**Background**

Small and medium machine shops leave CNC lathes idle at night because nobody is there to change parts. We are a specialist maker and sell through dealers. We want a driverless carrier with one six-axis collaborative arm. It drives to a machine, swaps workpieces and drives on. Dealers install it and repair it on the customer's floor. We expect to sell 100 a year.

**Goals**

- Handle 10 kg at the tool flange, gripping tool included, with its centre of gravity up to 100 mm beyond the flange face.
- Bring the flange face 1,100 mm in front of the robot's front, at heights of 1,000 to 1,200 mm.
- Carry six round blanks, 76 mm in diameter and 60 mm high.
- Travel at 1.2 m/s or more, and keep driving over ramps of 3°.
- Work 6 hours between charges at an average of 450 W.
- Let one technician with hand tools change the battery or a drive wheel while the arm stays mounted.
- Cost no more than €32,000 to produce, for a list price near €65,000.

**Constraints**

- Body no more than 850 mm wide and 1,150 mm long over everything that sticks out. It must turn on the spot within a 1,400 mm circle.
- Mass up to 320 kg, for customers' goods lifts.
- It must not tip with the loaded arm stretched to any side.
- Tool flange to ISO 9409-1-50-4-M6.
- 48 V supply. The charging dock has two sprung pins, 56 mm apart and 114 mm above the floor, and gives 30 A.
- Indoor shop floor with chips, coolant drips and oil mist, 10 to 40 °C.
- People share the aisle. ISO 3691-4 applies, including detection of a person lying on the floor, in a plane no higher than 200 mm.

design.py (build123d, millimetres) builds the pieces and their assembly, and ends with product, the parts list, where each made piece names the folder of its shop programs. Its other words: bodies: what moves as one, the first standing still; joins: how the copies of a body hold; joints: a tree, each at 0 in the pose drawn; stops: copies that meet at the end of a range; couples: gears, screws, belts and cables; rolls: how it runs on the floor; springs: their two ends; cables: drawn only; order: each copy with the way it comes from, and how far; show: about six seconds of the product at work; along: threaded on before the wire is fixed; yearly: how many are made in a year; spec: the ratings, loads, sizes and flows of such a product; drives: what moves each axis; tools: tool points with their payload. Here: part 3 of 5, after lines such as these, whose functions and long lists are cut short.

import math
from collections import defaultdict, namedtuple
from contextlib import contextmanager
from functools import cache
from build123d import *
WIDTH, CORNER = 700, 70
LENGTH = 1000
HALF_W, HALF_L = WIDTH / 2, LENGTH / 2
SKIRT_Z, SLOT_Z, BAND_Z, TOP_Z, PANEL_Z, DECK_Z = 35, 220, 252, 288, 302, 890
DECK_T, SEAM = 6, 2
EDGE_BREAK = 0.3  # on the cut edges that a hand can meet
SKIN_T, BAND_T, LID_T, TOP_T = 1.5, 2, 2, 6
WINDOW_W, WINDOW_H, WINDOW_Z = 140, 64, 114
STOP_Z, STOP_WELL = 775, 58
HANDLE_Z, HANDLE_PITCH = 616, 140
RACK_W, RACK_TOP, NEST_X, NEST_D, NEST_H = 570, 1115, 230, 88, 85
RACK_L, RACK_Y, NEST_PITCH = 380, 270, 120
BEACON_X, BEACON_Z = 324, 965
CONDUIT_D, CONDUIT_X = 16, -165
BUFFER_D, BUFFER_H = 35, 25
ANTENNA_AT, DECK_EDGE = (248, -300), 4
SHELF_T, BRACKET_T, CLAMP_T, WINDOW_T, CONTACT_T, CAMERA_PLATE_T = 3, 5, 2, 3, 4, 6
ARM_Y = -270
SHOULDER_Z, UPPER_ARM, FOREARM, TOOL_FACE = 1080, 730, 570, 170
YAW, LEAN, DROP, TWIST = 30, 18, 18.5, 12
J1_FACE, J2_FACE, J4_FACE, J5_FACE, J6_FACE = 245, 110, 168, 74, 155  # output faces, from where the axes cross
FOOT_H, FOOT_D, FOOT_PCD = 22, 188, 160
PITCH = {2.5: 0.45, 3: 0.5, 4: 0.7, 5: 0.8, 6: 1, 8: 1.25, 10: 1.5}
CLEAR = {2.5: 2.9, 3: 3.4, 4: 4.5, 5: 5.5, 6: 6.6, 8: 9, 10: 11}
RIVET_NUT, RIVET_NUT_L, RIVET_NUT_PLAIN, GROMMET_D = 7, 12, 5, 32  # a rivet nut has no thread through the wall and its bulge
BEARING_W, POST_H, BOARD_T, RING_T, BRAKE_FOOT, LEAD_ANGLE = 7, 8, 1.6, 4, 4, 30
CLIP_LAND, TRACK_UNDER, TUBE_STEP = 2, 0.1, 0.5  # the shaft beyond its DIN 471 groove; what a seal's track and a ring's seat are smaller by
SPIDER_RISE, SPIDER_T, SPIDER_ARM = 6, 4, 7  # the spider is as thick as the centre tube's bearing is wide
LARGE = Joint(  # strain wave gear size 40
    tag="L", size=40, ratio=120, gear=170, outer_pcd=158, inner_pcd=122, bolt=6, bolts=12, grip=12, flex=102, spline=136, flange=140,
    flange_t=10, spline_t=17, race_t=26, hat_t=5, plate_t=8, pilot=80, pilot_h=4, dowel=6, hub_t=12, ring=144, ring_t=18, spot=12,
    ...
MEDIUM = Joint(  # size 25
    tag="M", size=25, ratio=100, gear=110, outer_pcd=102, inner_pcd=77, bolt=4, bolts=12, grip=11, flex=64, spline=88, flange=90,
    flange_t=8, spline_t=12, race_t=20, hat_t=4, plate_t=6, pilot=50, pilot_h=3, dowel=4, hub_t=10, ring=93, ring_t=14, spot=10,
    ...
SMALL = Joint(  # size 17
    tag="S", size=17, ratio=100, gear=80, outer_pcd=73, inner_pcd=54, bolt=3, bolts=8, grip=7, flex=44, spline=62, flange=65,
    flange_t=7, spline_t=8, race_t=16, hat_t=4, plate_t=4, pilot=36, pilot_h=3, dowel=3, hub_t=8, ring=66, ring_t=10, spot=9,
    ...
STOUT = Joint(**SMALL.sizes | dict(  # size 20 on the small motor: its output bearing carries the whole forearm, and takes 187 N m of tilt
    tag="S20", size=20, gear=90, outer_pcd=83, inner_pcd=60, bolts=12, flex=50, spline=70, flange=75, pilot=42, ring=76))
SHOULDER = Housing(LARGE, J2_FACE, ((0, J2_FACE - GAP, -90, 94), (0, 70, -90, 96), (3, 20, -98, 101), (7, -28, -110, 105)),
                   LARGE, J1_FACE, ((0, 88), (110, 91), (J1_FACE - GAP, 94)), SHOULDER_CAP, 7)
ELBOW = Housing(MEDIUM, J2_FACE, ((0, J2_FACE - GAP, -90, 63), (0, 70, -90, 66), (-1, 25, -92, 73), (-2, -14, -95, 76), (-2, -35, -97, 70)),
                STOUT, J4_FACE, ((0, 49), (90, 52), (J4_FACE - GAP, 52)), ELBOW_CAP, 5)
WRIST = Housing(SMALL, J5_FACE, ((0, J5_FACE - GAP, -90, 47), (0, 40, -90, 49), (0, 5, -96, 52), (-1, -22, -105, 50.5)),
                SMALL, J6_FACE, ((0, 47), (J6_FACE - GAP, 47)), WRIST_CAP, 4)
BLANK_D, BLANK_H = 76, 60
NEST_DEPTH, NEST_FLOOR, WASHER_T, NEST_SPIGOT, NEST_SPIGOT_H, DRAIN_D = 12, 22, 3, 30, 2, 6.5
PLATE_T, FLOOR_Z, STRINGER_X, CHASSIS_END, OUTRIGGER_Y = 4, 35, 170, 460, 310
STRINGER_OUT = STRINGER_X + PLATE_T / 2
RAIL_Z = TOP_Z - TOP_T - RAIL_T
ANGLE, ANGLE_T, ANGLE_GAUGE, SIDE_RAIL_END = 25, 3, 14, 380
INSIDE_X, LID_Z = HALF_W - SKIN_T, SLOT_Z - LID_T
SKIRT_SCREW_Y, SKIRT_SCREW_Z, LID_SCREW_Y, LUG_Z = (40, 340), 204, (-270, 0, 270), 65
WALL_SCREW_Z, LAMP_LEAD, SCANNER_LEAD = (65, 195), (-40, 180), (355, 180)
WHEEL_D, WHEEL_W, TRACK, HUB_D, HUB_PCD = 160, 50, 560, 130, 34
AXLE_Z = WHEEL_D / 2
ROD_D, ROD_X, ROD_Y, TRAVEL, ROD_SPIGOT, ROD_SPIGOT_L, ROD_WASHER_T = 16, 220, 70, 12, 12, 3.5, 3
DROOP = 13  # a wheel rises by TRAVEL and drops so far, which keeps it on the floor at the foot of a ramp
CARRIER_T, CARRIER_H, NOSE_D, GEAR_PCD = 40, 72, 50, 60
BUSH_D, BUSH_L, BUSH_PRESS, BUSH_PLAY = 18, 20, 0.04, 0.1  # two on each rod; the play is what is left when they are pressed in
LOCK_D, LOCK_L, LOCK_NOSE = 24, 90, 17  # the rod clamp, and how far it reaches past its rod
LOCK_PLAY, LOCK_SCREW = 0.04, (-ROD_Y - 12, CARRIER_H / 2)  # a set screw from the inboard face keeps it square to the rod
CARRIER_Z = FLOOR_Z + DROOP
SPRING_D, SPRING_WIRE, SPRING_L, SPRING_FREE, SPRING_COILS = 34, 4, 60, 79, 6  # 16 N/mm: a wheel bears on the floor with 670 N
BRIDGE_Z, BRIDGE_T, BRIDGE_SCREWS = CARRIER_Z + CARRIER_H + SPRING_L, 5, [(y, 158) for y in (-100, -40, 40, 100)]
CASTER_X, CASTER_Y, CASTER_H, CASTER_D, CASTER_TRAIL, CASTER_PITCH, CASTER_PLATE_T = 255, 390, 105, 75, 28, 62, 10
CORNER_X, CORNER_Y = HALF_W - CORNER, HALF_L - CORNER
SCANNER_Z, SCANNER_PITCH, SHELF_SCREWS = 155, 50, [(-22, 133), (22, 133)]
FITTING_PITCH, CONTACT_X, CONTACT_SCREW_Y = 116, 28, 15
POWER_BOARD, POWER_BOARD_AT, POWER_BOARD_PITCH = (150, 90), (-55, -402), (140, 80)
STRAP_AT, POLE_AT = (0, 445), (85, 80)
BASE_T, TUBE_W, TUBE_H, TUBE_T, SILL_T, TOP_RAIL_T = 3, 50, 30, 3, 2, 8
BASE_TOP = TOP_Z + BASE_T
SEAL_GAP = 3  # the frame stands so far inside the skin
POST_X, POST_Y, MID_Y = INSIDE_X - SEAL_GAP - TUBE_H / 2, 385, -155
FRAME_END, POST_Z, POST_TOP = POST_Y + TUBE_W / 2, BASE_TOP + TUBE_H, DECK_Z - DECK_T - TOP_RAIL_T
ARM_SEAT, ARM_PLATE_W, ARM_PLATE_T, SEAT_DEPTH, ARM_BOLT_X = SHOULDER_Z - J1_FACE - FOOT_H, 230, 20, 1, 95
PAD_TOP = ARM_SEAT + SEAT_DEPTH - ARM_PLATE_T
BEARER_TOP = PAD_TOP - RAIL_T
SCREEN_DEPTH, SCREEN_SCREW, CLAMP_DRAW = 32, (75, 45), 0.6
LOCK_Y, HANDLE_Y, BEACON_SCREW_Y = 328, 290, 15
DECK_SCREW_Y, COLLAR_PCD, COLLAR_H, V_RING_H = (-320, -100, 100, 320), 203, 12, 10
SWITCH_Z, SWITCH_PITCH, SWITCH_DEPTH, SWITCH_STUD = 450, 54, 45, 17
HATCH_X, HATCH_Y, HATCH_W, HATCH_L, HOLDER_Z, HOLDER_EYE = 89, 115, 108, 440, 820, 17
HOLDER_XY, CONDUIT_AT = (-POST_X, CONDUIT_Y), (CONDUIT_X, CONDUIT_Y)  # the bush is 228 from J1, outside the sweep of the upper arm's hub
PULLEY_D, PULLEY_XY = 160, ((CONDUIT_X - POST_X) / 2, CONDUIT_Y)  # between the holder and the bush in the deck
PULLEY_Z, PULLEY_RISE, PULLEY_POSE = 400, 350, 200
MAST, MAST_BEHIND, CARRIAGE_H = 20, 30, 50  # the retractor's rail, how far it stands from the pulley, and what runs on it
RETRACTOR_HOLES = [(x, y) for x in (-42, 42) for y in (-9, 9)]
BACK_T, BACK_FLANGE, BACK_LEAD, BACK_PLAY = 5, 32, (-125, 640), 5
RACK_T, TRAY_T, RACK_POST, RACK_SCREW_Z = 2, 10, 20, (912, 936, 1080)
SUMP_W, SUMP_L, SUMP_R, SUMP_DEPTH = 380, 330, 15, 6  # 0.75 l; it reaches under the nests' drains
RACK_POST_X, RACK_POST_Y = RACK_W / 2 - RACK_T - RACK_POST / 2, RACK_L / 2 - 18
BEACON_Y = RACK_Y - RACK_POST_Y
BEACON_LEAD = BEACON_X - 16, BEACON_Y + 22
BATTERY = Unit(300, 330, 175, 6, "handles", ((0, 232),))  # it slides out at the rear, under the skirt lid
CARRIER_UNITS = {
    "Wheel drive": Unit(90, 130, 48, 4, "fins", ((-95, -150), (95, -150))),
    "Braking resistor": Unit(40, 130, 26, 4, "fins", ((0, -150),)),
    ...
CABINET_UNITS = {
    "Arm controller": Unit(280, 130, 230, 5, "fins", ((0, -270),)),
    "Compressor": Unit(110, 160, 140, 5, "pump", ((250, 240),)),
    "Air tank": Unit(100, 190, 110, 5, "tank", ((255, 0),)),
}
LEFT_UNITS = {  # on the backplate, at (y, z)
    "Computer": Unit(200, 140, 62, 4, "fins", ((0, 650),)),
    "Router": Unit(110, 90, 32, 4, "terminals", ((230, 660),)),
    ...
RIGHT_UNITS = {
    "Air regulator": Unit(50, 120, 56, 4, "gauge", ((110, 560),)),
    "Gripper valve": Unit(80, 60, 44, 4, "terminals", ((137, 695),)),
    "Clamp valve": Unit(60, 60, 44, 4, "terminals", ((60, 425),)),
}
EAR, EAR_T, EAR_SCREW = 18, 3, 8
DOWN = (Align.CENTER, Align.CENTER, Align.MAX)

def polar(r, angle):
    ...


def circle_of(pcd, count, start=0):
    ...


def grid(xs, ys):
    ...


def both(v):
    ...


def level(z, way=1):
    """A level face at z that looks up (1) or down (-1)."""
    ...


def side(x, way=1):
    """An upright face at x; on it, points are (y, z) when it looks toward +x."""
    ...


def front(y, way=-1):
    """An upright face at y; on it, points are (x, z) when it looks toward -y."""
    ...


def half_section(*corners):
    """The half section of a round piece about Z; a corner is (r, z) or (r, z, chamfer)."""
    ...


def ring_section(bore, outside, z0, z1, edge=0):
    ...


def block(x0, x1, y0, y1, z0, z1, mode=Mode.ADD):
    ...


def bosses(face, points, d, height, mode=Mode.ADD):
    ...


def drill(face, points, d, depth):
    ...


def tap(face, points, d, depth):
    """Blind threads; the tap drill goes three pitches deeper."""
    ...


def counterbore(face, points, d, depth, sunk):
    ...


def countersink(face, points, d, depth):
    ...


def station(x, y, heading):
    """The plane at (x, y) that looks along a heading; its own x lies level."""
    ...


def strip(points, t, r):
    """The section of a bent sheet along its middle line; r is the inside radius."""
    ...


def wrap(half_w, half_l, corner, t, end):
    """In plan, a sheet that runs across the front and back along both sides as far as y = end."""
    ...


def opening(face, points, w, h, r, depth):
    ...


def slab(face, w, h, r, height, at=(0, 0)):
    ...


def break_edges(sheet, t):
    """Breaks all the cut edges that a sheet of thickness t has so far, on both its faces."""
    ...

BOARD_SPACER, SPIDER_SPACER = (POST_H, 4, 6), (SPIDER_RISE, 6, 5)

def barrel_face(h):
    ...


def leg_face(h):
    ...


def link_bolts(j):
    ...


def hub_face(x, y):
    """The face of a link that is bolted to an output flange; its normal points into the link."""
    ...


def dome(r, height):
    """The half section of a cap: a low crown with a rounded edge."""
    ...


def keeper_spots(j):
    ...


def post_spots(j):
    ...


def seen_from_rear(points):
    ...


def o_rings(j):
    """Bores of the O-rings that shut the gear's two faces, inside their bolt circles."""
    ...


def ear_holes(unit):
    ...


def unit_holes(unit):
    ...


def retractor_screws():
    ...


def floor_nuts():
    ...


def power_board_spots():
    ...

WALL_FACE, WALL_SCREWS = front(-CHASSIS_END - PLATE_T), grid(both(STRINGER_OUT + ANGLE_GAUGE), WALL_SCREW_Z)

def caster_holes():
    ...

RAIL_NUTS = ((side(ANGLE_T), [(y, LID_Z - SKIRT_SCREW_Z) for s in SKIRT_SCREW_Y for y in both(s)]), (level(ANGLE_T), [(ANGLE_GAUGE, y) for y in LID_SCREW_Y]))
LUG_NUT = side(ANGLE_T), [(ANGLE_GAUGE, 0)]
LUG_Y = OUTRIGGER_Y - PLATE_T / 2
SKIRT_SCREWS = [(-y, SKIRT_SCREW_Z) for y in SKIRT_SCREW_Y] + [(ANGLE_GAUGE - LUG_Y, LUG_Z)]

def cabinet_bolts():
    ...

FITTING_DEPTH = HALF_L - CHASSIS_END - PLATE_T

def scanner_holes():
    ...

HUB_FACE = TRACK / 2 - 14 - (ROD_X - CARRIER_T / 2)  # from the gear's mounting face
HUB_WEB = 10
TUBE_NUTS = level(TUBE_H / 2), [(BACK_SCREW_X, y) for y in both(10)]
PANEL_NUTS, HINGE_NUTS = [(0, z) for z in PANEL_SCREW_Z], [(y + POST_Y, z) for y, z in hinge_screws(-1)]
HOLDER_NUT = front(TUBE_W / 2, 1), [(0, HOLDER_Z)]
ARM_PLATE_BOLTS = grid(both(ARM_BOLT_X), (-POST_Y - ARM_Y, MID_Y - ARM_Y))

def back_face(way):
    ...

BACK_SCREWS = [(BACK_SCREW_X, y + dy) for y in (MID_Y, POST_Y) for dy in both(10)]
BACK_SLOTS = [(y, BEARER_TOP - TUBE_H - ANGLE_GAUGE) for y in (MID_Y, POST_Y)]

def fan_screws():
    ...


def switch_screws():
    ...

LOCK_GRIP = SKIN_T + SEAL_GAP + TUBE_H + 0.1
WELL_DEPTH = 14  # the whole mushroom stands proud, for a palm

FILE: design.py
@cache
def make_stop_well():
    with BuildPart() as well:
        Cylinder(STOP_WELL / 2 + 5, 30)
        bosses(front(40), [(0, -CORNER)], 2 * CORNER + 4, 80, Mode.INTERSECT)
        drill(front(-40), [(0, -CORNER)], 2 * CORNER + 0.1, 80)
        bosses(level(-WELL_DEPTH - 3), [(0, 0)], STOP_WELL - 5, WELL_DEPTH + 8)
        bosses(front(40), [(0, -CORNER)], 2 * CORNER + 4, 80, Mode.INTERSECT)
        drill(level(5), [(0, 0)], STOP_WELL - 10, WELL_DEPTH + 5)
        drill(level(-WELL_DEPTH), [(0, 0)], 22.3, 3)
    return well.part


@cache
def make_stop_button():
    with BuildPart() as button:
        revolve(half_section((0, -14), (11, -14), (11, 0), (15, 0), (15, 6), (10, 8), (10, 15), (20, 17), (20, 23), (12, 27), (0, 28)), Axis.Z)
    return button.part


@cache
def make_stop_contacts():
    """Screws on to a 22 mm operator from behind its panel."""
    with BuildPart() as contacts:
        Cylinder(15, 14, align=DOWN)
        slab(level(-14), 30, 40, 3, -26)
        drill(level(0), [(0, 0)], 22, 14)
    return contacts.part


@cache
def make_operator(keyed):
    """A 22 mm push button or key selector."""
    with BuildPart() as operator:
        revolve(half_section((0, -14), (11, -14), (11, 0), (15, 0), (15, 10, 1.5), (12, 10), (12, 8.5), (0, 8.5)), Axis.Z)
        if keyed:
            slab(level(8.5), 3, 20, 1, 9)
    return operator.part


PENDANT_DEPTH = 20


@cache
def make_pendant_socket():
    """An M23 signal socket, held in its panel by an M20 nut."""
    with BuildPart() as shell:
        revolve(half_section((0, -PENDANT_DEPTH), (10, -PENDANT_DEPTH, 1), (10, 0), (14, 0), (14, 3), (11.5, 3), (11.5, 12, 0.5), (9.5, 12), (9.5, 4), (0, 4)), Axis.Z)
    return shell.part


@cache
def make_bridging_cap():
    with BuildPart() as cap:
        revolve(half_section((11.5, 4), (14, 4), (14, 17, 1.5), (0, 17), (0, 12), (11.5, 12)), Axis.Z)
    return cap.part


@cache
def make_main_switch():
    with BuildPart() as switch:
        slab(level(0), 68, 68, 6, 10 - SWITCH_DEPTH)
        bosses(level(10 - SWITCH_DEPTH, -1), [(x, 0) for x in both(SWITCH_STUD)], 14, 10)
        bosses(level(0), [(0, 0)], 51, 5)
        slab(level(5), 12, 46, 5, 14)
        drill(level(0), switch_screws(), 4, 12)
    return switch.part


@cache
def make_fan():
    with BuildPart() as fan:
        slab(level(0), 120, 120, 6, 25)
        drill(level(25), [(0, 0)], 114, 25)
        bosses(level(0), [(0, 0)], 42, 25)
        with Locations(level(12)), PolarLocations(39, 7):
            Box(40, 26, 2, rotation=(35, 0, 0))
        for d in (58, 76, 94):  # its finger guard
            revolve(ring_section(d, d + 4, 23, 25), Axis.Z)
        with Locations(level(24)), PolarLocations(39, 4):
            Box(40, 4, 2)
        drill(level(0, -1), fan_screws(), 4, 12)
    return fan.part


def rack_posts():
    return grid(both(RACK_POST_X), both(RACK_POST_Y))


def buffer_spots():
    return [(x, RACK_Y - RACK_L / 2 - BUFFER_D / 2 - 0.5) for x in both(RACK_POST_X)]


def collar_screws():
    return [(x, ARM_Y + y) for x, y in circle_of(COLLAR_PCD, 3)]


@cache
def make_deck():
    """A closed roof over the electrics: collar, rack posts, glands and screws are bedded on sealant, which is no join here"""
    top = level(DECK_Z)
    with BuildPart() as deck:
        slab(top, WIDTH, LENGTH, CORNER, -DECK_T)
        fillet(deck.edges().group_by(Axis.Z)[-1], DECK_EDGE)
        chamfer(deck.edges().group_by(Axis.Z)[0], EDGE_BREAK)
        drill(top, [(0, ARM_Y)], FOOT_D + 5, DECK_T)
        countersink(top, grid(both(POST_X), DECK_SCREW_Y), 6, DECK_T)
        drill(top, collar_screws(), CLEAR[4], DECK_T)
        drill(top, [(x, RACK_Y + y) for x, y in rack_posts()], CLEAR[6], DECK_T)
        drill(top, buffer_spots(), 8, DECK_T)
        drill(top, [CONDUIT_AT], 25, DECK_T)  # M25 x 1.5
        drill(top, [ANTENNA_AT], 12, DECK_T)  # M12 x 1.5
        drill(top, [BEACON_LEAD], 12, DECK_T)  # M12 x 1.5
    return deck.part


@cache
def make_conduit_fitting(play, flare=0):
    """flare: how far its mouth opens like a bell, for a conduit that leaves at a slant."""
    r = (CONDUIT_D + play) / 2
    mouth = ((r + flare, 18, 0.8), (r + flare / 3, 10), (r, 2)) if flare else ((r, 18, 1.5),)
    with BuildPart() as gland:
        with BuildSketch():
            RegularPolygon(15, 6, major_radius=False)
            Circle(12, mode=Mode.SUBTRACT)
        extrude(amount=5)
        revolve(half_section((r, -10, 1.5), (12.5, -10), (12.5, 0), (14, 0), (14, 18, 3 - flare), *mouth), Axis.Z)
    return gland.part


@cache
def make_conduit_holder():
    with BuildPart() as holder:
        slab(level(0), 24, 22, 3, HOLDER_EYE + 7)
        drill(front(-11), [(0, HOLDER_EYE)], CONDUIT_D + 0.1, 22)
        counterbore(level(HOLDER_EYE + 7), [(0, 0)], 5, HOLDER_EYE + 7, HOLDER_EYE + 2)
    return holder.part


@cache
def make_retractor():
    """Its foot, the spring's drum, the rail, and the rail's end stop."""
    drum = PULLEY_Z - CARRIAGE_H / 2 - BASE_TOP
    with BuildPart() as retractor:
        slab(level(0), 100, 30, 3, EAR_T)
        drill(level(EAR_T), RETRACTOR_HOLES, CLEAR[5], EAR_T)
        slab(level(0), 60, 28, 3, drum)
        slab(level(drum), MAST, MAST, 2, CARRIAGE_H + PULLEY_RISE)
        slab(level(drum + CARRIAGE_H + PULLEY_RISE), MAST + 10, MAST + 10, 2, 6)
    return retractor.part


@cache
def make_retractor_pulley():
    """It lies in the conduit's loop, and the retractor's spring draws it down the rail; sheave and carriage as one piece"""
    r, half = PULLEY_D / 2, CONDUIT_D / 2 + 0.5
    with BuildPart() as pulley:
        revolve(front(0) * half_section((0, -half - 2), (r + half, -half - 2), (r + half, -half), (r - half, -half, 4), (r - half, half, 4), (r + half, half),
                                        (r + half, half + 2), (0, half + 2)), Axis.Y)
        bosses(front(0), [(0, 0)], MAST, MAST_BEHIND - MAST / 2 - 1)
        slab(level(-CARRIAGE_H / 2), MAST + 14, MAST + 14, 4, CARRIAGE_H, (0, -MAST_BEHIND))
        opening(level(CARRIAGE_H / 2), [(0, -MAST_BEHIND)], MAST + 0.2, MAST + 0.2, 2, CARRIAGE_H)
    return pulley.part


@cache
def make_antenna():
    with BuildPart() as antenna:
        revolve(dome(24, 14), Axis.Z)
        Cylinder(6, 12, align=DOWN)
    return antenna.part


@cache
def make_rack_buffer():
    with BuildPart() as buffer:
        revolve(dome(BUFFER_D / 2, BUFFER_H), Axis.Z)
        Cylinder(4, 10, align=DOWN)
    return buffer.part


@cache
def make_rack_post():
    top = RACK_TOP - TRAY_T
    with BuildPart() as post:
        block(*both(RACK_POST / 2), *both(RACK_POST / 2), DECK_Z, top)
        tap(level(top), [(0, 0)], 6, 15)
        tap(level(DECK_Z, -1), [(0, 0)], 6, 16)
        drill(side(RACK_POST / 2), [(0, z) for z in RACK_SCREW_Z], 5, RACK_POST)
    return post.part


@cache
def make_rack_wall():
    with BuildPart() as wall:
        extrude(level(DECK_Z + 0.5) * wrap(RACK_W / 2, RACK_L / 2, 3 * RACK_T, RACK_T, -SEAM / 2), RACK_TOP - TRAY_T - DECK_Z - 1, dir=(0, 0, 1))
        break_edges(wall, RACK_T)
        for x in (RACK_W / 2, RACK_T - RACK_W / 2):
            drill(side(x), [(-RACK_POST_Y, z) for z in RACK_SCREW_Z], CLEAR[5], RACK_T)
    return wall.part


def nest_spots():
    return grid(both(NEST_X), (-NEST_PITCH, 0, NEST_PITCH))


@cache
def make_tray():
    top = level(RACK_TOP)
    with BuildPart() as tray:
        slab(top, RACK_W, RACK_L, 3 * RACK_T, -TRAY_T)
        opening(top, [(0, 0)], SUMP_W, SUMP_L, SUMP_R, SUMP_DEPTH)
        levels = tray.edges().group_by(Axis.Z)
        chamfer(levels[0] + levels[-1], EDGE_BREAK)
        countersink(top, rack_posts(), 6, TRAY_T)
        drill(top, nest_spots(), 8, TRAY_T)
        drill(top, nest_spots(), NEST_SPIGOT, NEST_SPIGOT_H + 0.5)
    return tray.part


@cache
def make_nest():
    r, seat, spigot = NEST_D / 2, BLANK_D / 2 + 0.3, NEST_SPIGOT / 2 - 0.03
    with BuildPart() as nest:
        revolve(half_section((4.5, -NEST_SPIGOT_H), (spigot, -NEST_SPIGOT_H, 0.5), (spigot, 0), (r, 0, 1), (r, NEST_H, 1), (seat, NEST_H, 2), (seat, NEST_H - NEST_DEPTH),
                             (30, NEST_H - NEST_DEPTH), (30, NEST_FLOOR), (4.5, NEST_FLOOR)), Axis.Z)
        drill(front(r, 1), [(0, NEST_FLOOR + DRAIN_D / 2 + 0.5)], DRAIN_D, r - 25)
    return nest.part


@cache
def make_blank():
    with BuildPart() as blank:
        revolve(half_section((0, 0), (BLANK_D / 2, 0, 1), (BLANK_D / 2, BLANK_H, 1), (0, BLANK_H)), Axis.Z)
    return blank.part


@cache
def make_beacon_bracket():
    t, x = BRACKET_T, RACK_W / 2
    with BuildPart() as bracket:
        extrude(front(0) * strip([(x + t / 2, RACK_SCREW_Z[0] - 10), (x + t / 2, BEACON_Z - t / 2), (BEACON_X + 24, BEACON_Z - t / 2)], t, t), 24, both=True)
        drill(side(x + t), [(0, z) for z in RACK_SCREW_Z[:2]], CLEAR[5], t)
        drill(level(BEACON_Z), [(BEACON_X, y) for y in both(BEACON_SCREW_Y)], CLEAR[4], t)
        drill(level(BEACON_Z), [(BEACON_X, 0)], 9, t)
    return bracket.part


@cache
def make_beacon():
    with BuildPart() as beacon:
        revolve(half_section((0, 0), (31, 0), (31, 28, 2), (26, 28), (26, 38), (37, 38, 3), (37, 114, 10), (26, 116), (26, 168, 12), (0, 174)), Axis.Z)
        drill(level(0, -1), [(0, y) for y in both(BEACON_SCREW_Y)], 4, 13)
    return beacon.part


# ================================================================ places, joins and the order of assembly
places, pieces, bodies, joins, joints, couples, drives, stops, springs = defaultdict(list), {}, defaultdict(list), [], [], [], [], [], []
benches = [[]]
HOME, HALF_TURN = Location(), Rot(0, 0, 180)

ENDS = HOME, HALF_TURN
WHITE, GREY, BLACK, DARK = "#e6e9ec paint", "#b9c1c9 paint", "black paint", "#26292d plastic"
STEEL, ALUMINIUM = "mild steel S235", "aluminium 6061-T6"


def point(at, p=(0, 0, 0)):
    return [round(v, 3) for v in (at * Pos(*p)).position]


def heading_of(at, v=(0, 0, 1)):
    return [round(c, 6) for c in (at * Pos(*v)).position - at.position]


def made(name, material, finish, **more):
    pieces[name] = {"folder": name.lower().replace(" ", "_"), "material": material, "finish": finish, **more}


def bought(name, sold_as, grams, finish, material="steel", **more):
    pieces[name] = {"bought": sold_as, "grams": grams, "finish": finish, "material": material, **more}


def threads(face, points, d, depth, male=False, pitch=None):
    return [{"male": male, "d": d, "pitch": pitch or PITCH[d], "from": point(face.location, (*p, 0)), "to": point(face.location, (*p, -depth))} for p in points]


def copy(piece, at, body="frame"):
    places[piece].append(at)
    bodies[body].append(f"{piece}-{len(places[piece])}")
    return bodies[body][-1]


def put(copies, at=HOME, come=(0, 0, 1), travel=300, path=None):
    move = {"path": [heading_of(at, leg) for leg in path]} if path else {"from": heading_of(at, come), "travel": travel}
    benches[-1].append({"put": list(copies), **(move if benches[-1] else {})})


def fit(piece, at=HOME, body="frame", come=(0, 0, 1), travel=300, path=None, **joined):
    """Places one copy, which comes along its own axes, and joins it: weld=[...], glue=[...]."""
    name = copy(piece, at, body)
    put([name], at, come, travel, path)
    joins.extend([name, other, how] for how, others in joined.items() for other in others)
    return name


# Every screw in the arm, the tool and the running gear is set with medium thread locker, which is no join here
SCREWS = {"Cap": "ISO4762", "Button": "ISO7380", "Flat": "ISO10642", "Set": "ISO4026"}


def screws(head, d, length, at, face, points, body="frame", travel=0, path=None):
    piece = f"{head} screw M{d}x{length}"
    pieces[piece] = {"bought": f"{SCREWS[head]} M{d}x{length}"}
    put([copy(piece, at * face.location * Pos(*p), body) for p in points], at * face.location, travel=travel or length + 10, path=path)


def inserts(piece, at, face, points, into, how):
    """Nuts, grommets and trims that are set into the holes of a plate or tube."""
    names = [copy(piece, at * face.location * Pos(*p)) for p in points]
    put(names, at * face.location, travel=20)
    joins.extend([name, into, how] for name in names)


def dowels(d, length, at, face, points, body, into):
    pieces[f"Dowel {d}x{length}"] = {"bought": f"ISO2338 {d}x{length}"}
    for p in points:
        fit(f"Dowel {d}x{length}", at * face.location * Pos(*p), body, travel=length + 10, press=[into])


@contextmanager
def aside(name, at=HOME, come=(0, 0, 1), travel=300, path=None, **more):
    """What is fitted inside is built on the bench first, then put in as one."""
    benches.append([])
    yield
    steps = benches.pop()
    later = benches[-1]
    move = {"path": [heading_of(at, leg) for leg in path]} if path else {"from": heading_of(at, come), "travel": travel}
    later += [{"group": name, "steps": steps}, {"put": [f"@{name}"], **(move if later else {}), **more}]


def joint(name, kind, on, moves, at, axis=(0, 0, 1), **more):
    joints.append({"name": name, "type": kind, "on": on, "moves": moves, "at": point(at), "axis": heading_of(at, axis), **more})


def with_nuts(piece, at, d, rows, come=(0, 0, 1), travel=300, weld=()):
    """A piece of a weldment, its clinch nuts pressed in first."""
    pieces[f"Clinch nut M{d}"] = {"bought": f"CLINCH M{d}"}
    with aside(f"{piece.lower()} {len(places[piece]) + 1}", at, come, travel):
        name = fit(piece, at, weld=weld)
        for face, points in rows:
            inserts(f"Clinch nut M{d}", at, face, points, name, "press")
    return name


def mount(units, face, flip=1, path=None):
    """Screws each bought unit down by its ears."""
    for name, unit in units.items():
        for x, y in unit.spots:
            at = face.location * Pos(flip * x, y)
            fit(name, at, travel=350, path=path)
            screws("Cap", unit.screw, EAR_SCREW, at, level(EAR_T), ear_holes(unit))


# ---------------------------------------------------------------- carrier
for name in ("Floor plate", "Stringer", "Outrigger", "End wall", "Caster plate", "Chassis rail", "Side rail", "Chassis lug", "Spring bridge", "Scanner shelf", "Skirt lid",
             "Slot wall", "Cabinet floor", "Long sill", "Cross tube", "Corner post", "Middle post", "Deck rail", "Arm pad", "Arm plate"):
    made(name, STEEL, BLACK)
for name in ("Skirt", "Front panel", "Rear panel", "Door"):
    made(name, "steel DC01", GREY)
for name in ("Top plate", "Band", "Rack wall"):
    made(name, "aluminium 5052-H32", GREY)
made("Beacon bracket", STEEL, GREY)
made("Stiffener", "aluminium 6063-T6", "aluminium")
made("Guide rod", "hardened shaft steel", "steel")
made("Wheel carrier", ALUMINIUM, "aluminium")
made("Wheel hub", ALUMINIUM, "aluminium")
made("Suspension spring", "spring steel", "blackened steel")
made("Window", "acrylic", "#14181e plastic")
made("Charging block", "acetal (POM)", "black plastic")
made("Charging contact", "copper", "copper")
made("Distribution board", "FR4", "green plastic")
GEAR_MOTOR = "servo gear motor 48 V 400 W with 24 V 2 Nm brake and encoder, 15:1 planetary wheel gearbox"
bought("Gear motor", GEAR_MOTOR, 3300, BLACK, threads=threads(level(0), circle_of(GEAR_PCD, 4, 45), 5, 12))
bought("Gear output", GEAR_MOTOR, 500, "steel", threads=threads(level(HUB_FACE), circle_of(HUB_PCD, 6), 5, 13))
bought("Tyre", "polyurethane tread 160x50, for bonding", 400, "#30322f rubber", "polyurethane rubber")
bought("Slide bush", "self-lubricating polymer plain bush 16x18x20, bore D11 when pressed in", 1.2, DARK, "PA6")
bought("Rod clamp", "rod clamping cartridge for a 16 rod, holds 1000 N by its spring, freed by air at 4 bar", 170, "aluminium", "aluminium")
bought("Washer M8", "thick hardened washer 8.4x21x3", 7, "zinc steel")
bought("Bump stop", "polyurethane buffer 16x23x48", 13, "yellow rubber", "rubber")
CASTER = "swivel caster 75 mm, 150 kg"
bought("Caster head", CASTER, 380, "zinc steel")
bought("Caster fork", CASTER, 370, "zinc steel")
bought("Caster wheel", CASTER, 250, "#30322f plastic", "polyurethane")
bought("Scanner", "safety laser scanner 24 V 6 W, 270 degrees, with switched fields and Ethernet scan data, 80x80x95", 800, "#d9dde0 plastic", "PC", threads=threads(level(0, -1), scanner_holes(), 5, 10))
bought("Depth camera", "stereo depth camera, USB 5 V 2 W", 90, DARK, "aluminium")
bought("Status lamp", "LED status lamp 24 V 3 W", 45, "#dfe8f0 plastic", "PC")
bought("Earthing strap", "antistatic floor strap", 6, "black rubber", "rubber")
bought("Grommet", "cable grommet for a 32 hole", 4, "black rubber", "rubber EPDM")
for name, head, grams in (("Rivet nut", "small sunk head", 1.8), ("Spacer rivet nut", f"spacer head {SEAL_GAP} high", 3)):
    bought(name, f"blind rivet nut M5, {head}", grams, "zinc steel", threads=threads(level(-RIVET_NUT_PLAIN), [(0, 0)], 5, RIVET_NUT_L - RIVET_NUT_PLAIN))
for name, (height, male, female) in (("Spacer", BOARD_SPACER), ("Spider spacer", SPIDER_SPACER)):
    bought(name, f"hexagon spacer M3x{height}, male and female", 1.4, "brass", "brass",
           threads=threads(level(0), [(0, 0)], 3, male, True) + threads(level(height), [(0, 0)], 3, female))
for name, sold_as, grams, finish, case in (
        ("Battery", "LiFePO4 battery 48 V 60 Ah with BMS on CAN, protection, thermistor and a fused, switched charging port", 28000, "#24518c paint", "aluminium"),
        ("Wheel drive", "servo drive 48 V 15 A, 45 A peak, with inrush limiter, 24 V logic, STO, safe brake output, encoder output and brake chopper", 550, BLACK, "aluminium"),
        ("Braking resistor", "braking resistor 5 ohm 200 W", 300, "aluminium", "aluminium"),
        ("Contactor", "DC safety contactor 100 A with mirror contact, suppressed coil 24 V 4 W", 300, DARK, "PA6-GF30"),
        ("Main fuse", "fuse 100 A 58 V in its holder, with cover", 90, "red plastic", "PA6-GF30"),
        ("Fuse block", "covered fuse block 58 V with return bar: ways of 10, 30, 30 and 60 A, and one of 15 A with a feed of its own", 320, DARK, "PA6-GF30"),
        ("Converter", "DC-DC converter 48 V to 24 V 480 W, short-circuit proof", 700, "aluminium", "aluminium"),
        ("Arm controller", "arm controller 48 V 60 A with precharge, brake chopper, four fused outputs, 24 V logic, stop and mode inputs, a safe 24 V brake output, "
         "and a two-channel monitor of standstill, speed and parked pose (PL d) with safe outputs", 6500, "#3b4046 paint", "aluminium"),
        ("Compressor", "oil-free brushless compressor 48 V 120 W with soft start, 8 bar, on rubber feet, with pressure switch and check valve", 2600, BLACK, "aluminium"),
        ("Air tank", "air tank 1.2 l, 10 bar, with safety valve and drain", 700, "aluminium", "aluminium"),
        ("Computer", "fanless industrial computer 24 V 40 W", 1900, "aluminium", "aluminium"),
        ("Router", "wireless router and 8-port switch 24 V 6 W", 300, DARK, "aluminium"),
        ("Safety controller", "two-channel safety controller 24 V 6 W with speed monitor, feedback, mode and enabling inputs and Ethernet", 450, "yellow plastic", "PC"),
        ("Tool controller", "tool and I/O controller 24 V 5 W with Ethernet", 400, "#7b8791 plastic", "PC"),
        ("Air regulator", "filter regulator 6 bar with gauge", 300, "aluminium", "aluminium"),
        ("Clamp valve", "3/2 solenoid valve 24 V 2 W, normally vented, with silencer", 130, "#7b8791 plastic", "aluminium"),
        ("Gripper valve", "5/2 double-solenoid valve 24 V 2 W with silencers and manual override", 220, "#7b8791 plastic", "aluminium")):
    bought(name, sold_as, grams, finish, case)

floor = with_nuts("Floor plate", HOME, BATTERY.screw, [(level(FLOOR_Z - PLATE_T, -1), seen_from_rear(unit_holes(BATTERY)))])
stringers = [with_nuts("Stringer", end, 6, [(side(STRINGER_OUT - PLATE_T, -1), BRIDGE_SCREWS)], weld=[floor]) for end in ENDS]
for end, stringer in zip(ENDS, stringers):
    outriggers = [fit("Outrigger", end * Pos(0, y), weld=[floor, stringer]) for y in both(OUTRIGGER_Y)]
    for flip, outrigger in zip((Rot(180, 0, 0), HOME), outriggers):
        fit("Caster plate", end * Pos(0, 0, CASTER_H + CASTER_PLATE_T / 2) * flip, come=(1, 0, 0), weld=[stringer, outrigger])
        with_nuts("Chassis lug", end * Pos(INSIDE_X, 0, LUG_Z) * flip * Pos(0, LUG_Y) * HALF_TURN, 5, [LUG_NUT], (0, 1, 0), 60, [outrigger])
        for z in WALL_SCREW_Z:
            with_nuts("Chassis lug", end * Pos(STRINGER_OUT, 0, z) * flip * Pos(0, CHASSIS_END) * Rot(0, 0, -90), 5, [LUG_NUT], (0, 1, 0), 60, [stringer])
    with_nuts("Side rail", end * Pos(INSIDE_X, 0, LID_Z) * Rot(0, 180, 0), 5, RAIL_NUTS, (0, 0, -1), weld=outriggers)
    fit("Chassis rail", end * Pos(STRINGER_X, 0, RAIL_Z), weld=[stringer])
for end, stringer in zip(ENDS, stringers):
    inserts("Grommet", end, side(STRINGER_OUT), [SCANNER_LEAD], stringer, "press")

wheels = []
for k, (x, y) in enumerate(grid(both(CASTER_X), both(CASTER_Y)), 1):
    at = Pos(x, y, 0)
    axle = at * side(-16).location * Pos(CASTER_TRAIL, CASTER_D / 2)
    caster = copy("Caster head", at), copy("Caster fork", at, f"fork {k}"), copy("Caster wheel", axle, f"caster {k}")
    put(caster, come=(0, 0, -1), travel=120)
    screws("Cap", 8, 16, at, level(CASTER_H - 5, -1), caster_holes())
    joint(f"swivel {k}", "hinge", "frame", f"fork {k}", at * Pos(0, 0, CASTER_H - 18))
    joint(f"caster {k}", "hinge", f"fork {k}", f"caster {k}", axle * Pos(0, 0, 16))
    wheels.append([f"caster {k}", caster[2]])

screws_at = Pos(*POWER_BOARD_AT, FLOOR_Z)
put([copy("Spacer", screws_at * Pos(*p)) for p in power_board_spots()], travel=30)
fit("Distribution board", screws_at * Pos(0, 0, POST_H))
screws("Button", 3, 6, screws_at, level(POST_H + BOARD_T), power_board_spots())
mount(CARRIER_UNITS, level(FLOOR_Z), path=[(0, 0, 75), (0, -450, 0)])
fit("Earthing strap", Pos(*STRAP_AT), come=(0, 0, -1), travel=40)
screws("Button", 4, 6, Pos(*STRAP_AT), level(FLOOR_Z - PLATE_T - 2, -1), [(0, 0)])
with aside("slot", travel=100):
    lid = fit("Skirt lid")
    for end in ENDS:
        fit("Slot wall", end, travel=80, weld=[lid])
screws("Button", 5, 8, HOME, level(SLOT_Z), grid(both(INSIDE_X - ANGLE_GAUGE), LID_SCREW_Y))
with aside("top cover", travel=80):
    plate = fit("Top plate")
    for end in ENDS:
        fit("Band", end, come=(0, 0, -1), travel=50, weld=[plate])

# Drive units, scanners and battery go in under the top cover, and so come out with only the skirts and an end wall off.
GEAR_AT = side(ROD_X - CARRIER_T / 2).location * Pos(0, AXLE_Z)
ROD_SPOTS = [(ROD_X, y) for y in both(ROD_Y)]


def rod_screws(end, face):
    put([copy("Washer M8", end * face.location * Pos(*p)) for p in ROD_SPOTS], end * face.location, travel=10)
    screws("Button", 8, 20, end, face.offset(ROD_WASHER_T), ROD_SPOTS)


for end, hand in zip(ENDS, ("right", "left")):
    slide, wheel, gear = f"{hand} carrier", f"{hand} wheel", end * GEAR_AT
    hub_at = end * side(TRACK / 2).location * Pos(0, AXLE_Z)
    rods = [end * Pos(*p) for p in ROD_SPOTS]
    with aside(f"{hand} drive unit", end, path=[(0, 0, ROD_SPIGOT_L + 0.5), (40, 0, 0), (0, 0, -ROD_SPIGOT_L - 0.5), (360, 0, 0)]):
        carrier = fit("Wheel carrier", end * Pos(ROD_X, 0, CARRIER_Z), slide)
        for rod in rods:
            fit("Slide bush", rod * Pos(0, 0, CARRIER_Z), slide, (0, 0, -1), 30, press=[carrier])
            fit("Slide bush", rod * Pos(0, 0, CARRIER_Z + CARRIER_H - BUSH_L), slide, travel=30, press=[carrier])
        fit("Rod clamp", rods[1] * Pos(0, 0, CARRIER_Z + CARRIER_H / 2), slide, (0, 1, 0), 50)
        screws("Set", 4, 8, end * Pos(ROD_X, 0, CARRIER_Z), side((LOCK_PLAY - LOCK_D) / 2 - 8, -1), [LOCK_SCREW], slide)
        motor = copy("Gear motor", gear, slide), copy("Gear output", gear, wheel)
        put(motor, gear, (0, 0, -1), 100)
        screws("Cap", 5, 50, gear, level(CARRIER_T), circle_of(GEAR_PCD, 4, 45), slide)
        with aside(f"{hand} wheel", hub_at, travel=80):
            hub = fit("Wheel hub", hub_at, wheel)
            tyre = fit("Tyre", hub_at * Pos(0, 0, -WHEEL_W / 2), wheel, travel=70, glue=[hub])
        screws("Cap", 5, 20, gear, level(HUB_FACE + HUB_WEB), circle_of(HUB_PCD, 6), wheel)
        for rod in rods:
            pin = fit("Guide rod", rod * Pos(0, 0, FLOOR_Z))
            buffer = fit("Bump stop", rod * Pos(0, 0, BRIDGE_Z - SPRING_L + TRAVEL), travel=160, press=[pin])
            spring = fit("Suspension spring", rod * Pos(0, 0, BRIDGE_Z - SPRING_L), travel=180)
            springs.append({"copy": spring, "from": [slide, point(rod, (0, 0, BRIDGE_Z - SPRING_L))], "to": ["frame", point(rod, (0, 0, BRIDGE_Z))]})
        fit("Spring bridge", end, travel=60)
        rod_screws(end, level(BRIDGE_Z + BRIDGE_T))
    screws("Cap", 6, 14, end, side(STRINGER_OUT + BRIDGE_T), BRIDGE_SCREWS)
    rod_screws(end, level(FLOOR_Z - PLATE_T, -1))
    joint(f"{hand} suspension", "slide", "frame", slide, rods[0] * Pos(0, 0, AXLE_Z), range=[-DROOP, TRAVEL])
    stops += [{"joint": f"{hand} suspension", "at": -DROOP, "between": [carrier, floor]}, {"joint": f"{hand} suspension", "at": TRAVEL, "between": [carrier, buffer]}]
    joint(wheel, "hinge", slide, wheel, hub_at)
    drives.append({"joint": wheel, "by": list(motor), "rated": 18, "peak": 50, "speed": 1080, "brake": True})
    wheels.append([wheel, tyre])

for k, end in enumerate(ENDS, 1):
    shelf, eye = end * Pos(0, CORNER_Y), end * Pos(CORNER_X, CORNER_Y, SCANNER_Z)
    with aside(f"scanner {k}", end, (*polar(1, 45), 0), 250):
        fit("Scanner shelf", shelf)
        fit("Scanner", eye, travel=30)
        screws("Cap", 5, 10, eye, level(-SHELF_T, -1), scanner_holes())
    screws("Cap", 4, 8, shelf, side(STRINGER_OUT + SHELF_T), SHELF_SCREWS)

BATTERY_AT = Pos(*BATTERY.spots[0], FLOOR_Z)
fit("Battery", BATTERY_AT, come=(0, 1, 0), travel=480)
screws("Cap", BATTERY.screw, 12, BATTERY_AT, level(EAR_T), ear_holes(BATTERY)[::2], travel=300)
screws("Cap", BATTERY.screw, 12, BATTERY_AT, level(EAR_T), ear_holes(BATTERY)[1::2], path=[(0, 0, 25), (0, 150, 0)])

FITTING_SCREWS = [(x, 0) for x in both(FITTING_PITCH / 2)]
for end, name in zip(ENDS, ("front wall", "rear wall")):
    fitting = end * WALL_FACE.location * Pos(0, WINDOW_Z)
    with aside(name, end, (0, -1, 0), 100):
        inserts("Grommet", end, WALL_FACE, [LAMP_LEAD], fit("End wall", end), "press")
        if end is HOME:
            fit("Depth camera", fitting, travel=50)
            screws("Cap", 4, 8, fitting, level(4), FITTING_SCREWS)
        else:
            fit("Charging block", fitting, travel=50)
            screws("Cap", 4, 16, fitting, level(12), FITTING_SCREWS)
            for at in (fitting * Pos(x, 0, FITTING_DEPTH - CONTACT_T) for x in both(CONTACT_X)):
                fit("Charging contact", at, travel=30)
                screws("Flat", 4, 12, at, level(CONTACT_T), [(0, y) for y in both(CONTACT_SCREW_Y)])
    screws("Button", 5, 10, end, WALL_FACE, WALL_SCREWS)


def flank_screws(end, half_width, points, length):
    screws("Button", 5, length, end, side(half_width), points)
    screws("Button", 5, length, end, side(-half_width, -1), [(-y, z) for y, z in points])


def stiffen(sheet, end, z):
    fit("Stiffener", end * Pos(0, SKIN_T - HALF_L, z), come=(0, 1, 0), travel=40, glue=[sheet])


for end, name in zip(ENDS, ("front skirt", "rear skirt")):
    with aside(name, end, (0, -1, 0), 520):
        skirt = fit("Skirt", end)
        stiffen(skirt, end, SKIRT_Z + 5)
        fit("Status lamp", end, come=(0, 1, 0), travel=40, glue=[skirt])
        if end is HOME:
            fit("Window", end, come=(0, 1, 0), travel=40, glue=[skirt])
    flank_screws(end, HALF_W, SKIRT_SCREWS, 8)

# ---------------------------------------------------------------- cabinet
made("Backplate", "aluminium 5052-H32", "aluminium")
made("Deck", ALUMINIUM, "#d3d8dd paint")
made("Tray", ALUMINIUM, GREY)
made("Rack post", ALUMINIUM, "aluminium")
made("Nest", "acetal (POM)", "#4a5158 plastic")
bought("Nest washer", "wide washer 8.4x32x3", 17, "zinc steel")
made("Stop well", "PA12", DARK)
made("Foot collar", ALUMINIUM, WHITE)
bought("Blank", "workpiece blank 76x60", 730, "#3a3f45 paint", "aluminium", prop=True)
made("Screen clamp", "steel DC01", "zinc steel")
bought("Screen", "7 inch touch panel 24 V 8 W", 600, "#15171b plastic", "PC-ABS", threads=threads(level(-SCREEN_DEPTH, -1), grid(*map(both, SCREEN_SCREW)), 4, 8))
STOP = "emergency stop button, 40 mm mushroom, 22 mm mount, with two positive-opening contacts 24 V 2 A"
bought("Stop button", STOP, 45, "#7d1a18 plastic", "PA6", threads=threads(level(-3), [(0, 0)], 22, 11, True, 1))
bought("Stop contacts", STOP, 35, DARK, "PA6", threads=threads(level(0), [(0, 0)], 22, 14, pitch=1))
for name, sold_as, finish in (("Reset button", "push button, 22 mm mount", "#24518c plastic"), ("Release button", "push button, 22 mm mount", "black plastic"),
                              ("Release key", "key selector with three positions, 22 mm mount", "chrome"), ("Mode key", "key selector with two positions, 22 mm mount", "chrome")):
    bought(name, sold_as, 25, finish, "PA6", threads=threads(level(-SKIN_T), [(0, 0)], 22, 12, True, 1))
bought("Contact block", "contact block for a 22 mm operator, two contacts 24 V 2 A", 35, DARK, "PA6", threads=threads(level(0), [(0, 0)], 22, 14, pitch=1))
PENDANT = "M23 panel socket, 19 poles, with nut and bridging cap"
bought("Pendant socket", PENDANT, 45, "nickel", "zinc", threads=threads(level(-SKIN_T), [(0, 0)], 20, 17, True, 1.5) + threads(level(12), [(0, 0)], 23, 9, True, 1))
bought("Pendant nut", PENDANT, 6, "nickel", "brass", threads=threads(level(4), [(0, 0)], 20, 4, pitch=1.5))
bought("Bridging cap", PENDANT, 25, "nickel", "zinc", threads=threads(level(12), [(0, 0)], 23, 8, pitch=1))
RETRACTOR = "linear hose retractor: a pulley for a 16 hose on a rail, 350 of travel, drawn back by a constant-force spring of 50 N"
bought("Retractor", RETRACTOR, 700, "aluminium", "aluminium")
bought("Retractor pulley", RETRACTOR, 250, "black plastic", "PA6")
bought("V-ring", "V-ring seal, grey NBR, for a 185 shaft, bore 171 when free", 45, "#d3d8dd rubber", "rubber NBR")
bought("Door seal", "self-adhesive hollow seal of NBR sponge 8x4, shuts with 15 N a metre, cut to length", 30, "black rubber", "foam")
bought("Panel seal", "self-adhesive strip of NBR sponge 20x3, cut to length", 8, "black rubber", "foam")
bought("Outlet filter", "outlet filter 250x84: a splash-proof mat in a self-adhesive slide-in holder", 50, "black plastic", "ABS")
bought("Rack buffer", "domed buffer 35x25 with an M8 stud, grey NBR", 30, "#e6e9ec rubber", "rubber NBR", threads=threads(level(0), [(0, 0)], 8, 10, True))
bought("Main switch", "lockable rotary battery isolator 48 V 150 A, panel mounting", 280, DARK, "PA6-GF30", threads=threads(level(0), switch_screws(), 4, 12))
bought("Edge trim", "self-adhesive edge trim, cut to length", 25, "black rubber", "rubber EPDM")
bought("Conduit holder", "snap-in holder that grips a 16 conduit", 7, "black plastic", "PA6")
pieces["Cable gland"] = {"bought": "GLAND M12"}
pieces["Hinge nut"] = {"bought": "ISO7040 M5"}
bought("Fan", "filter fan 120 mm 24 V 4 W", 190, "black plastic", "PBT", threads=threads(level(0, -1), fan_screws(), 4, 12))
for name in ("Frame leaf", "Door leaf"):
    bought(name, "surface hinge 50x72, opening 180 degrees", 45, GREY, "zinc")
bought("Door handle", "bow handle, 140 centres", 50, "#59626b paint", "aluminium", threads=threads(level(0, -1), [(x, 0) for x in both(HANDLE_PITCH / 2)], 5, 11))
LOCK = "quarter-turn cam lock with detent spring"
bought("Lock body", LOCK, 30, "chrome", "zinc", threads=threads(level(-SKIN_T), [(0, 0)], 19, 16, True, 1))
bought("Lock spindle", LOCK, 25, "chrome", "zinc", threads=threads(level(-LOCK_GRIP - 2.5, -1), [(0, 0)], 5, 12))
bought("Lock nut", LOCK, 7, "zinc steel", threads=threads(level(4), [(0, 0)], 19, 4, pitch=1))
bought("Lock cam", LOCK, 20, "zinc steel")
for name, sold_as in (("Conduit gland", "gland M25 that grips a 16 conduit"), ("Conduit bush", "sliding bush M25 with bell mouth and sleeve wiper, for a finely corrugated 16 conduit")):
    bought(name, sold_as, 12, "black plastic", "PA6", threads=threads(level(0), [(0, 0)], 25, 10, True, 1.5))
bought("Antenna", "wireless puck antenna, M12 stud", 40, "black plastic", "ABS", threads=threads(level(0), [(0, 0)], 12, 12, True, 1.5))
bought("Beacon", "LED signal beacon with buzzer 24 V 4 W", 260, "#eef1f3 plastic", "PC", threads=threads(level(0, -1), [(0, y) for y in both(BEACON_SCREW_Y)], 4, 13))

TUBE_Y, tubes, posts = (-POST_Y, MID_Y, POST_Y), {}, {}
with aside("cabinet frame", travel=60):
    base = with_nuts("Cabinet floor", HOME, 5, [(level(TOP_Z, -1), seen_from_rear(floor_nuts()))])
    sills = [fit("Long sill", end * Pos(POST_X, 0, BASE_TOP + TUBE_H / 2), travel=50, weld=[base]) for end in ENDS]
    for y in TUBE_Y:
        at = Pos(0, y, BASE_TOP + TUBE_H / 2)
        tubes["low", y] = fit("Cross tube", at, travel=50, weld=[base, *sills]), at
    for end, way, sill in zip(ENDS, (1, -1), sills):
        for y in TUBE_Y:
            at = end * Pos(POST_X, way * y)
            posts[way, y] = fit("Middle post" if y == MID_Y else "Corner post", at, travel=50, weld=[sill]), at
    for y in TUBE_Y:
        at = Pos(0, y, BEARER_TOP - TUBE_H / 2) * Rot(180, 0, 0)
        tubes["high", y] = fit("Cross tube", at, come=(0, 0, -1), travel=130, weld=[posts[way, y][0] for way in (1, -1)]), at
    for y in TUBE_Y[:2]:
        fit("Arm pad", Pos(0, y, BEARER_TOP), travel=110, weld=[tubes["high", y][0]])
    for y in TUBE_Y[1:]:
        with_nuts("Chassis lug", Pos(BACK_T / 2, y, BEARER_TOP - TUBE_H) * Rot(-90, 0, 0), 5, [LUG_NUT], (0, 1, 0), 60, [tubes["high", y][0]])
    rails = [fit("Deck rail", Pos(way * POST_X, 0, POST_TOP), travel=30, weld=[posts[way, y][0] for y in TUBE_Y]) for way in (1, -1)]
    for tube, at in (tubes["low", y] for y in TUBE_Y[1:]):
        inserts("Rivet nut", at, *TUBE_NUTS, tube, "crimp")
    for (way, y), (post, at) in posts.items():
        if y != MID_Y:
            inserts("Spacer rivet nut", at, side(TUBE_H / 2), PANEL_NUTS + (HINGE_NUTS if way * y < 0 else []), post, "crimp")
    post, at = posts[-1, -POST_Y]
    inserts("Rivet nut", at, *HOLDER_NUT, post, "crimp")
    HOLDER_AT = at * HOLDER_NUT[0].location * Pos(0, HOLDER_Z)
    inserts("Edge trim", HOME, level(BASE_TOP), [(x, HATCH_Y) for x in both(HATCH_X)], base, "glue")
screws("Cap", 10, 20, HOME, level(BASE_TOP), cabinet_bolts())
fit("Arm plate", Pos(0, ARM_Y, PAD_TOP), travel=100)
screws("Cap", 10, 30, Pos(0, ARM_Y), level(PAD_TOP + ARM_PLATE_T), ARM_PLATE_BOLTS)
fit("Conduit holder", HOLDER_AT, travel=40)
screws("Button", 5, 16, HOLDER_AT, level(5), [(0, 0)], travel=45)
inserts("Grommet", HOME, back_face(1), [BACK_LEAD], fit("Backplate", path=[(-2, 0, 2), (0, 720, 0)]), "press")
screws("Cap", 5, 16, HOME, level(POST_Z + BACK_T), BACK_SCREWS)
screws("Cap", 5, 12, HOME, back_face(-1), [(-y, z) for y, z in BACK_SLOTS])
mount(LEFT_UNITS, back_face(-1), -1)
mount(RIGHT_UNITS, back_face(1))
for name, unit in CABINET_UNITS.items():  # each goes in through the right doorway
    at = Pos(*unit.spots[0], BASE_TOP)
    fit(name, at, path=[(0, 0, 40), (HALF_W + unit.w - unit.spots[0][0], 0, 0)])
    screws("Cap", unit.screw, 10, at, level(EAR_T), ear_holes(unit))
PULLEY_AT = Pos(*PULLEY_XY, PULLEY_Z + PULLEY_POSE)
retractor = [copy("Retractor", Pos(*PULLEY_XY, BASE_TOP) * Pos(0, -MAST_BEHIND)), copy("Retractor pulley", PULLEY_AT, "pulley")]
put(retractor, come=(0, -1, 0), travel=150)
screws("Cap", 5, 10, HOME, level(BASE_TOP + EAR_T), retractor_screws())
stroke = [-PULLEY_POSE, PULLEY_RISE - PULLEY_POSE]
joint("retractor", "slide", "frame", "pulley", PULLEY_AT * Pos(0, -MAST_BEHIND), range=stroke, holds_by="load")
stops += [{"joint": "retractor", "at": end, "between": retractor} for end in stroke]

RACK_AT = Pos(0, RACK_Y)
BEACON_AT = Pos(0, BEACON_Y)
with aside("deck", travel=40):
    fit("Deck")
    fit("Foot collar", Pos(0, ARM_Y, DECK_Z), travel=30)
    screws("Cap", 4, 12, HOME, level(DECK_Z - DECK_T, -1), seen_from_rear(collar_screws()))
    fit("Conduit bush", Pos(*CONDUIT_AT, DECK_Z), travel=30)
    fit("Cable gland", Pos(*BEACON_LEAD, DECK_Z), travel=30)
    fit("Antenna", Pos(*ANTENNA_AT, DECK_Z), travel=30)
    for x, y in rack_posts():
        fit("Rack post", RACK_AT * Pos(x, y), travel=30)
    screws("Cap", 6, 20, RACK_AT, level(DECK_Z - DECK_T, -1), rack_posts())
    for end in ENDS:
        fit("Rack wall", RACK_AT * end, travel=240)
    put([copy("Rack buffer", Pos(*p, DECK_Z)) for p in buffer_spots()], travel=30)
    with aside("beacon", path=[(5, 0, 0), (0, 0, 40), (100, 0, 0)]):
        fit("Beacon bracket", BEACON_AT)
        fit("Beacon", BEACON_AT * Pos(BEACON_X, 0, BEACON_Z), travel=30)
        screws("Cap", 4, 16, BEACON_AT, level(BEACON_Z - BRACKET_T, -1), [(BEACON_X, y) for y in both(BEACON_SCREW_Y)])
    screws("Button", 5, 16, BEACON_AT, side(RACK_W / 2 + BRACKET_T), [(0, z) for z in RACK_SCREW_Z[:2]])
    RACK_SCREWS = grid(both(RACK_POST_Y), RACK_SCREW_Z)
    screws("Button", 5, 12, RACK_AT, side(-RACK_W / 2, -1), RACK_SCREWS)
    screws("Button", 5, 12, RACK_AT, side(RACK_W / 2), RACK_SCREWS[3:])
    fit("Tray", RACK_AT, travel=60)
    screws("Flat", 6, 20, RACK_AT, level(RACK_TOP), rack_posts())
    nests = [fit("Nest", RACK_AT * Pos(x, y, RACK_TOP) * Rot(0, 0, math.copysign(90, x)), travel=30) for x, y in nest_spots()]  # drains toward the sump
    put([copy("Nest washer", RACK_AT * Pos(x, y, RACK_TOP + NEST_FLOOR)) for x, y in nest_spots()], travel=NEST_H)
    screws("Cap", 8, 35, RACK_AT, level(RACK_TOP + NEST_FLOOR + WASHER_T), nest_spots())
screws("Flat", 6, 16, HOME, level(DECK_Z), grid(both(POST_X), DECK_SCREW_Y))

# ---------------------------------------------------------------- arm
ARM_PLANE = Pos(0, ARM_Y, SHOULDER_Z) * Rot(0, 0, -YAW)
SHOULDER_AT = ARM_PLANE * Rot(0, 90, 0)
UPPER_AT = ARM_PLANE * Rot(0, -90 - LEAN, 0)
ELBOW_AT = UPPER_AT * Pos(UPPER_ARM, 0, 0) * Rot(0, 90 + LEAN + DROP, 0)
WRIST_AT = ELBOW_AT * Pos(FOREARM, 0, 0) * Rot(0, 90 - DROP, 0)
FOOT_AT = Pos(0, ARM_Y, SHOULDER_Z - J1_FACE) * Rot(180, 0, 0)
TOOL_AT = WRIST_AT * Plane((J6_FACE, 0, 0), (0, 0, 1), (1, 0, 0)).location * Rot(0, 0, TWIST)

# An axis: its cartridge, the frames and bodies of the housing and of the link on the flange, limit, pose, speed.
# The controller keeps the limits, and inside them keeps the arm off its own deck, rack and links; that zone is left out of the ranges
ArmAxis = namedtuple("ArmAxis", "j fixed housing turning link limit pose speed")
AXES = {
    "J1": ArmAxis(LARGE, SHOULDER_AT * leg_face(SHOULDER).location, "shoulder", FOOT_AT, "frame", 175, -YAW, 120),
    "J2": ArmAxis(LARGE, SHOULDER_AT * barrel_face(SHOULDER).location, "shoulder", UPPER_AT * hub_face(0, J2_FACE).location, "upper arm", 130, -LEAN, 120),
    "J3": ArmAxis(MEDIUM, ELBOW_AT * barrel_face(ELBOW).location, "elbow", UPPER_AT * hub_face(UPPER_ARM, J2_FACE).location, "upper arm", 155, 90 + LEAN + DROP, 150),
    "J4": ArmAxis(STOUT, ELBOW_AT * leg_face(ELBOW).location, "elbow", ELBOW_AT * station(J4_FACE, 0, 0).location, "forearm", 175, 0, 180),
    "J5": ArmAxis(SMALL, WRIST_AT * barrel_face(WRIST).location, "wrist", ELBOW_AT * hub_face(FOREARM, J5_FACE).location, "forearm", 175, 90 - DROP, 180),
    "J6": ArmAxis(SMALL, WRIST_AT * leg_face(WRIST).location, "wrist", TOOL_AT, "tool", 180, TWIST, 180),
}
CHAIN = ["frame", "shoulder", "upper arm", "elbow", "forearm", "wrist", "tool"]
# Rated and peak torque, as motor current x torque constant x ratio x 0.75. L: 25 and 42 A at 0.16 N m/A; M: 12 and 17 A at 0.16; S: 4.6 and 7.2 A at 0.13
TORQUE = {"L": (360, 600), "M": (140, 200), "S": (45, 70)}


def ring_thread(j, seat):
    return threads(side(j.encoder / 2), [(0, RING_T / 2)], 2.5, (j.encoder - seat) / 2)


for j, grams in ((LARGE, (760, 1120, 1280, 390, 750)), (MEDIUM, (250, 400, 450, 130, 190)), (STOUT, (110, 190, 250, 70, 75)), (SMALL, (85, 150, 210, 55, 55))):
    t, gear = j.tag, f"strain wave reducer size {j.size}, {j.ratio}:1, hat type with crossed-roller output bearing and a groove in each face"
    made(f"Output flange {t}", "aluminium 7075-T6", "aluminium")
    made(f"Motor housing {t}", ALUMINIUM, "aluminium")
    bought(f"Circular spline {t}", gear, grams[0], "steel", threads=threads(level(-j.flange_t), keeper_spots(j), j.small, j.spline_t))
    bought(f"Output bearing inner {t}", gear, grams[1], "steel", threads=threads(level(-j.spline_end), link_bolts(j), j.bolt, j.race_t - 1))
    bought(f"Output bearing outer {t}", gear, grams[2], "steel")
    bought(f"Flexspline {t}", gear, grams[3], "blackened steel")
    bought(f"Wave generator {t}", gear, grams[4], "steel")
    bought(f"Output seal {t}", f"thin lip seal NBR {j.flange}x{j.seal}x{j.flange_t - 3}", j.gear // 6, "black rubber", "rubber NBR")
    for name, bore in o_rings(j).items():
        pieces[f"{name} O-ring {t}"] = {"bought": f"ORING {bore:g}x{j.cord}", "material": "rubber NBR"}

for j, watts, motor_nm, brake_nm, brake_w, bearing, thin_bearing, grams in (
        (LARGE, 1000, 4, 4, 12, 6807, 6705, (1150, 380, 720, 90)), (MEDIUM, 500, 1.9, 2, 8, 6805, 6704, (480, 150, 380, 50)), (SMALL, 200, 0.6, 0.6, 5, 6804, 6703, (135, 35, 170, 20))):
    t, motor = j.motor_tag, f"frameless servo motor {j.stator} mm, 48 V {watts} W, {motor_nm} Nm"
    brake = f"spring-applied holding brake 24 V {brake_w} W, {brake_nm} Nm"
    made(f"End plate {t}", ALUMINIUM, "aluminium")
    made(f"Rotor shaft {t}", "alloy steel 42CrMo4", "steel")
    made(f"Centre tube {t}", "stainless steel 304", "stainless steel")
    made(f"Spider {t}", ALUMINIUM, "aluminium")
    made(f"Drive board {t}", "FR4", "green plastic")
    bought(f"Stator {t}", motor, grams[0], "copper")
    bought(f"Magnet rotor {t}", motor, grams[1], "nickel")
    bought(f"Brake {t}", brake, grams[2], "blackened steel", threads=threads(level(-j.brake_end, -1), seen_from_rear(post_spots(j)), 3, 6))
    bought(f"Brake disc {t}", brake, grams[3], "steel")
    for ring in ("inner", "outer"):
        pieces[f"Shaft bearing {ring} {t}"] = {"bought": f"BEARING {bearing}"} if j is not LARGE else {"bought": "ball bearing 6807-2RS 35x47x7", "grams": 14, "finish": "steel", "material": "steel"}
        bought(f"Locating bearing {ring} {t}", f"flanged ball bearing F{bearing}-2RS {j.shaft}x{j.bearing}x{BEARING_W}", j.bearing // 3, "steel")
        bought(f"Tube bearing {ring} {t}", f"ball bearing {thin_bearing}-2RS {j.ring_hub}x{j.tube_bearing}x{SPIDER_T}", j.tube_bearing / 10, "steel")
    for shaft, seat, carrier in (("Motor", j.shaft - 3, "carrier"), ("Output", j.tube - TUBE_STEP, f"hub of {j.ring_hub}")):
        bought(f"{shaft} encoder ring {t}", f"absolute nonius encoder ring {j.encoder}x{seat:g}, {j.pole_pairs} and {j.pole_pairs - 1} pole pairs, on a steel {carrier}",
               (j.encoder ** 2 - seat ** 2) // 55, "#3c3430 paint", threads=ring_thread(j, seat))
    bought(f"Wave washer {t}", f"bearing preload wave washer {j.bearing - 0.5}x{j.bearing - 6}x0.4, 2.5 high when free", 1, "steel", "spring steel")
    for name, d in (("Circlip", j.shaft - 1), ("Bearing circlip", j.shaft)):
        bought(f"{name} {t}", f"circlip DIN 471 {d}x{j.clip_t}", j.shaft / 10, "blackened steel", "spring steel", flexible=True)
    bought(f"Tip seal {t}", f"lip seal NBR {j.tip}x{j.tip_seal}x{j.tip_seal_w}", j.tip_seal // 12, "black rubber", "rubber NBR")
    bought(f"Shaft seal {t}", f"lip seal NBR {j.shaft}x{j.bearing}x5", j.bearing // 10, "black rubber", "rubber NBR")
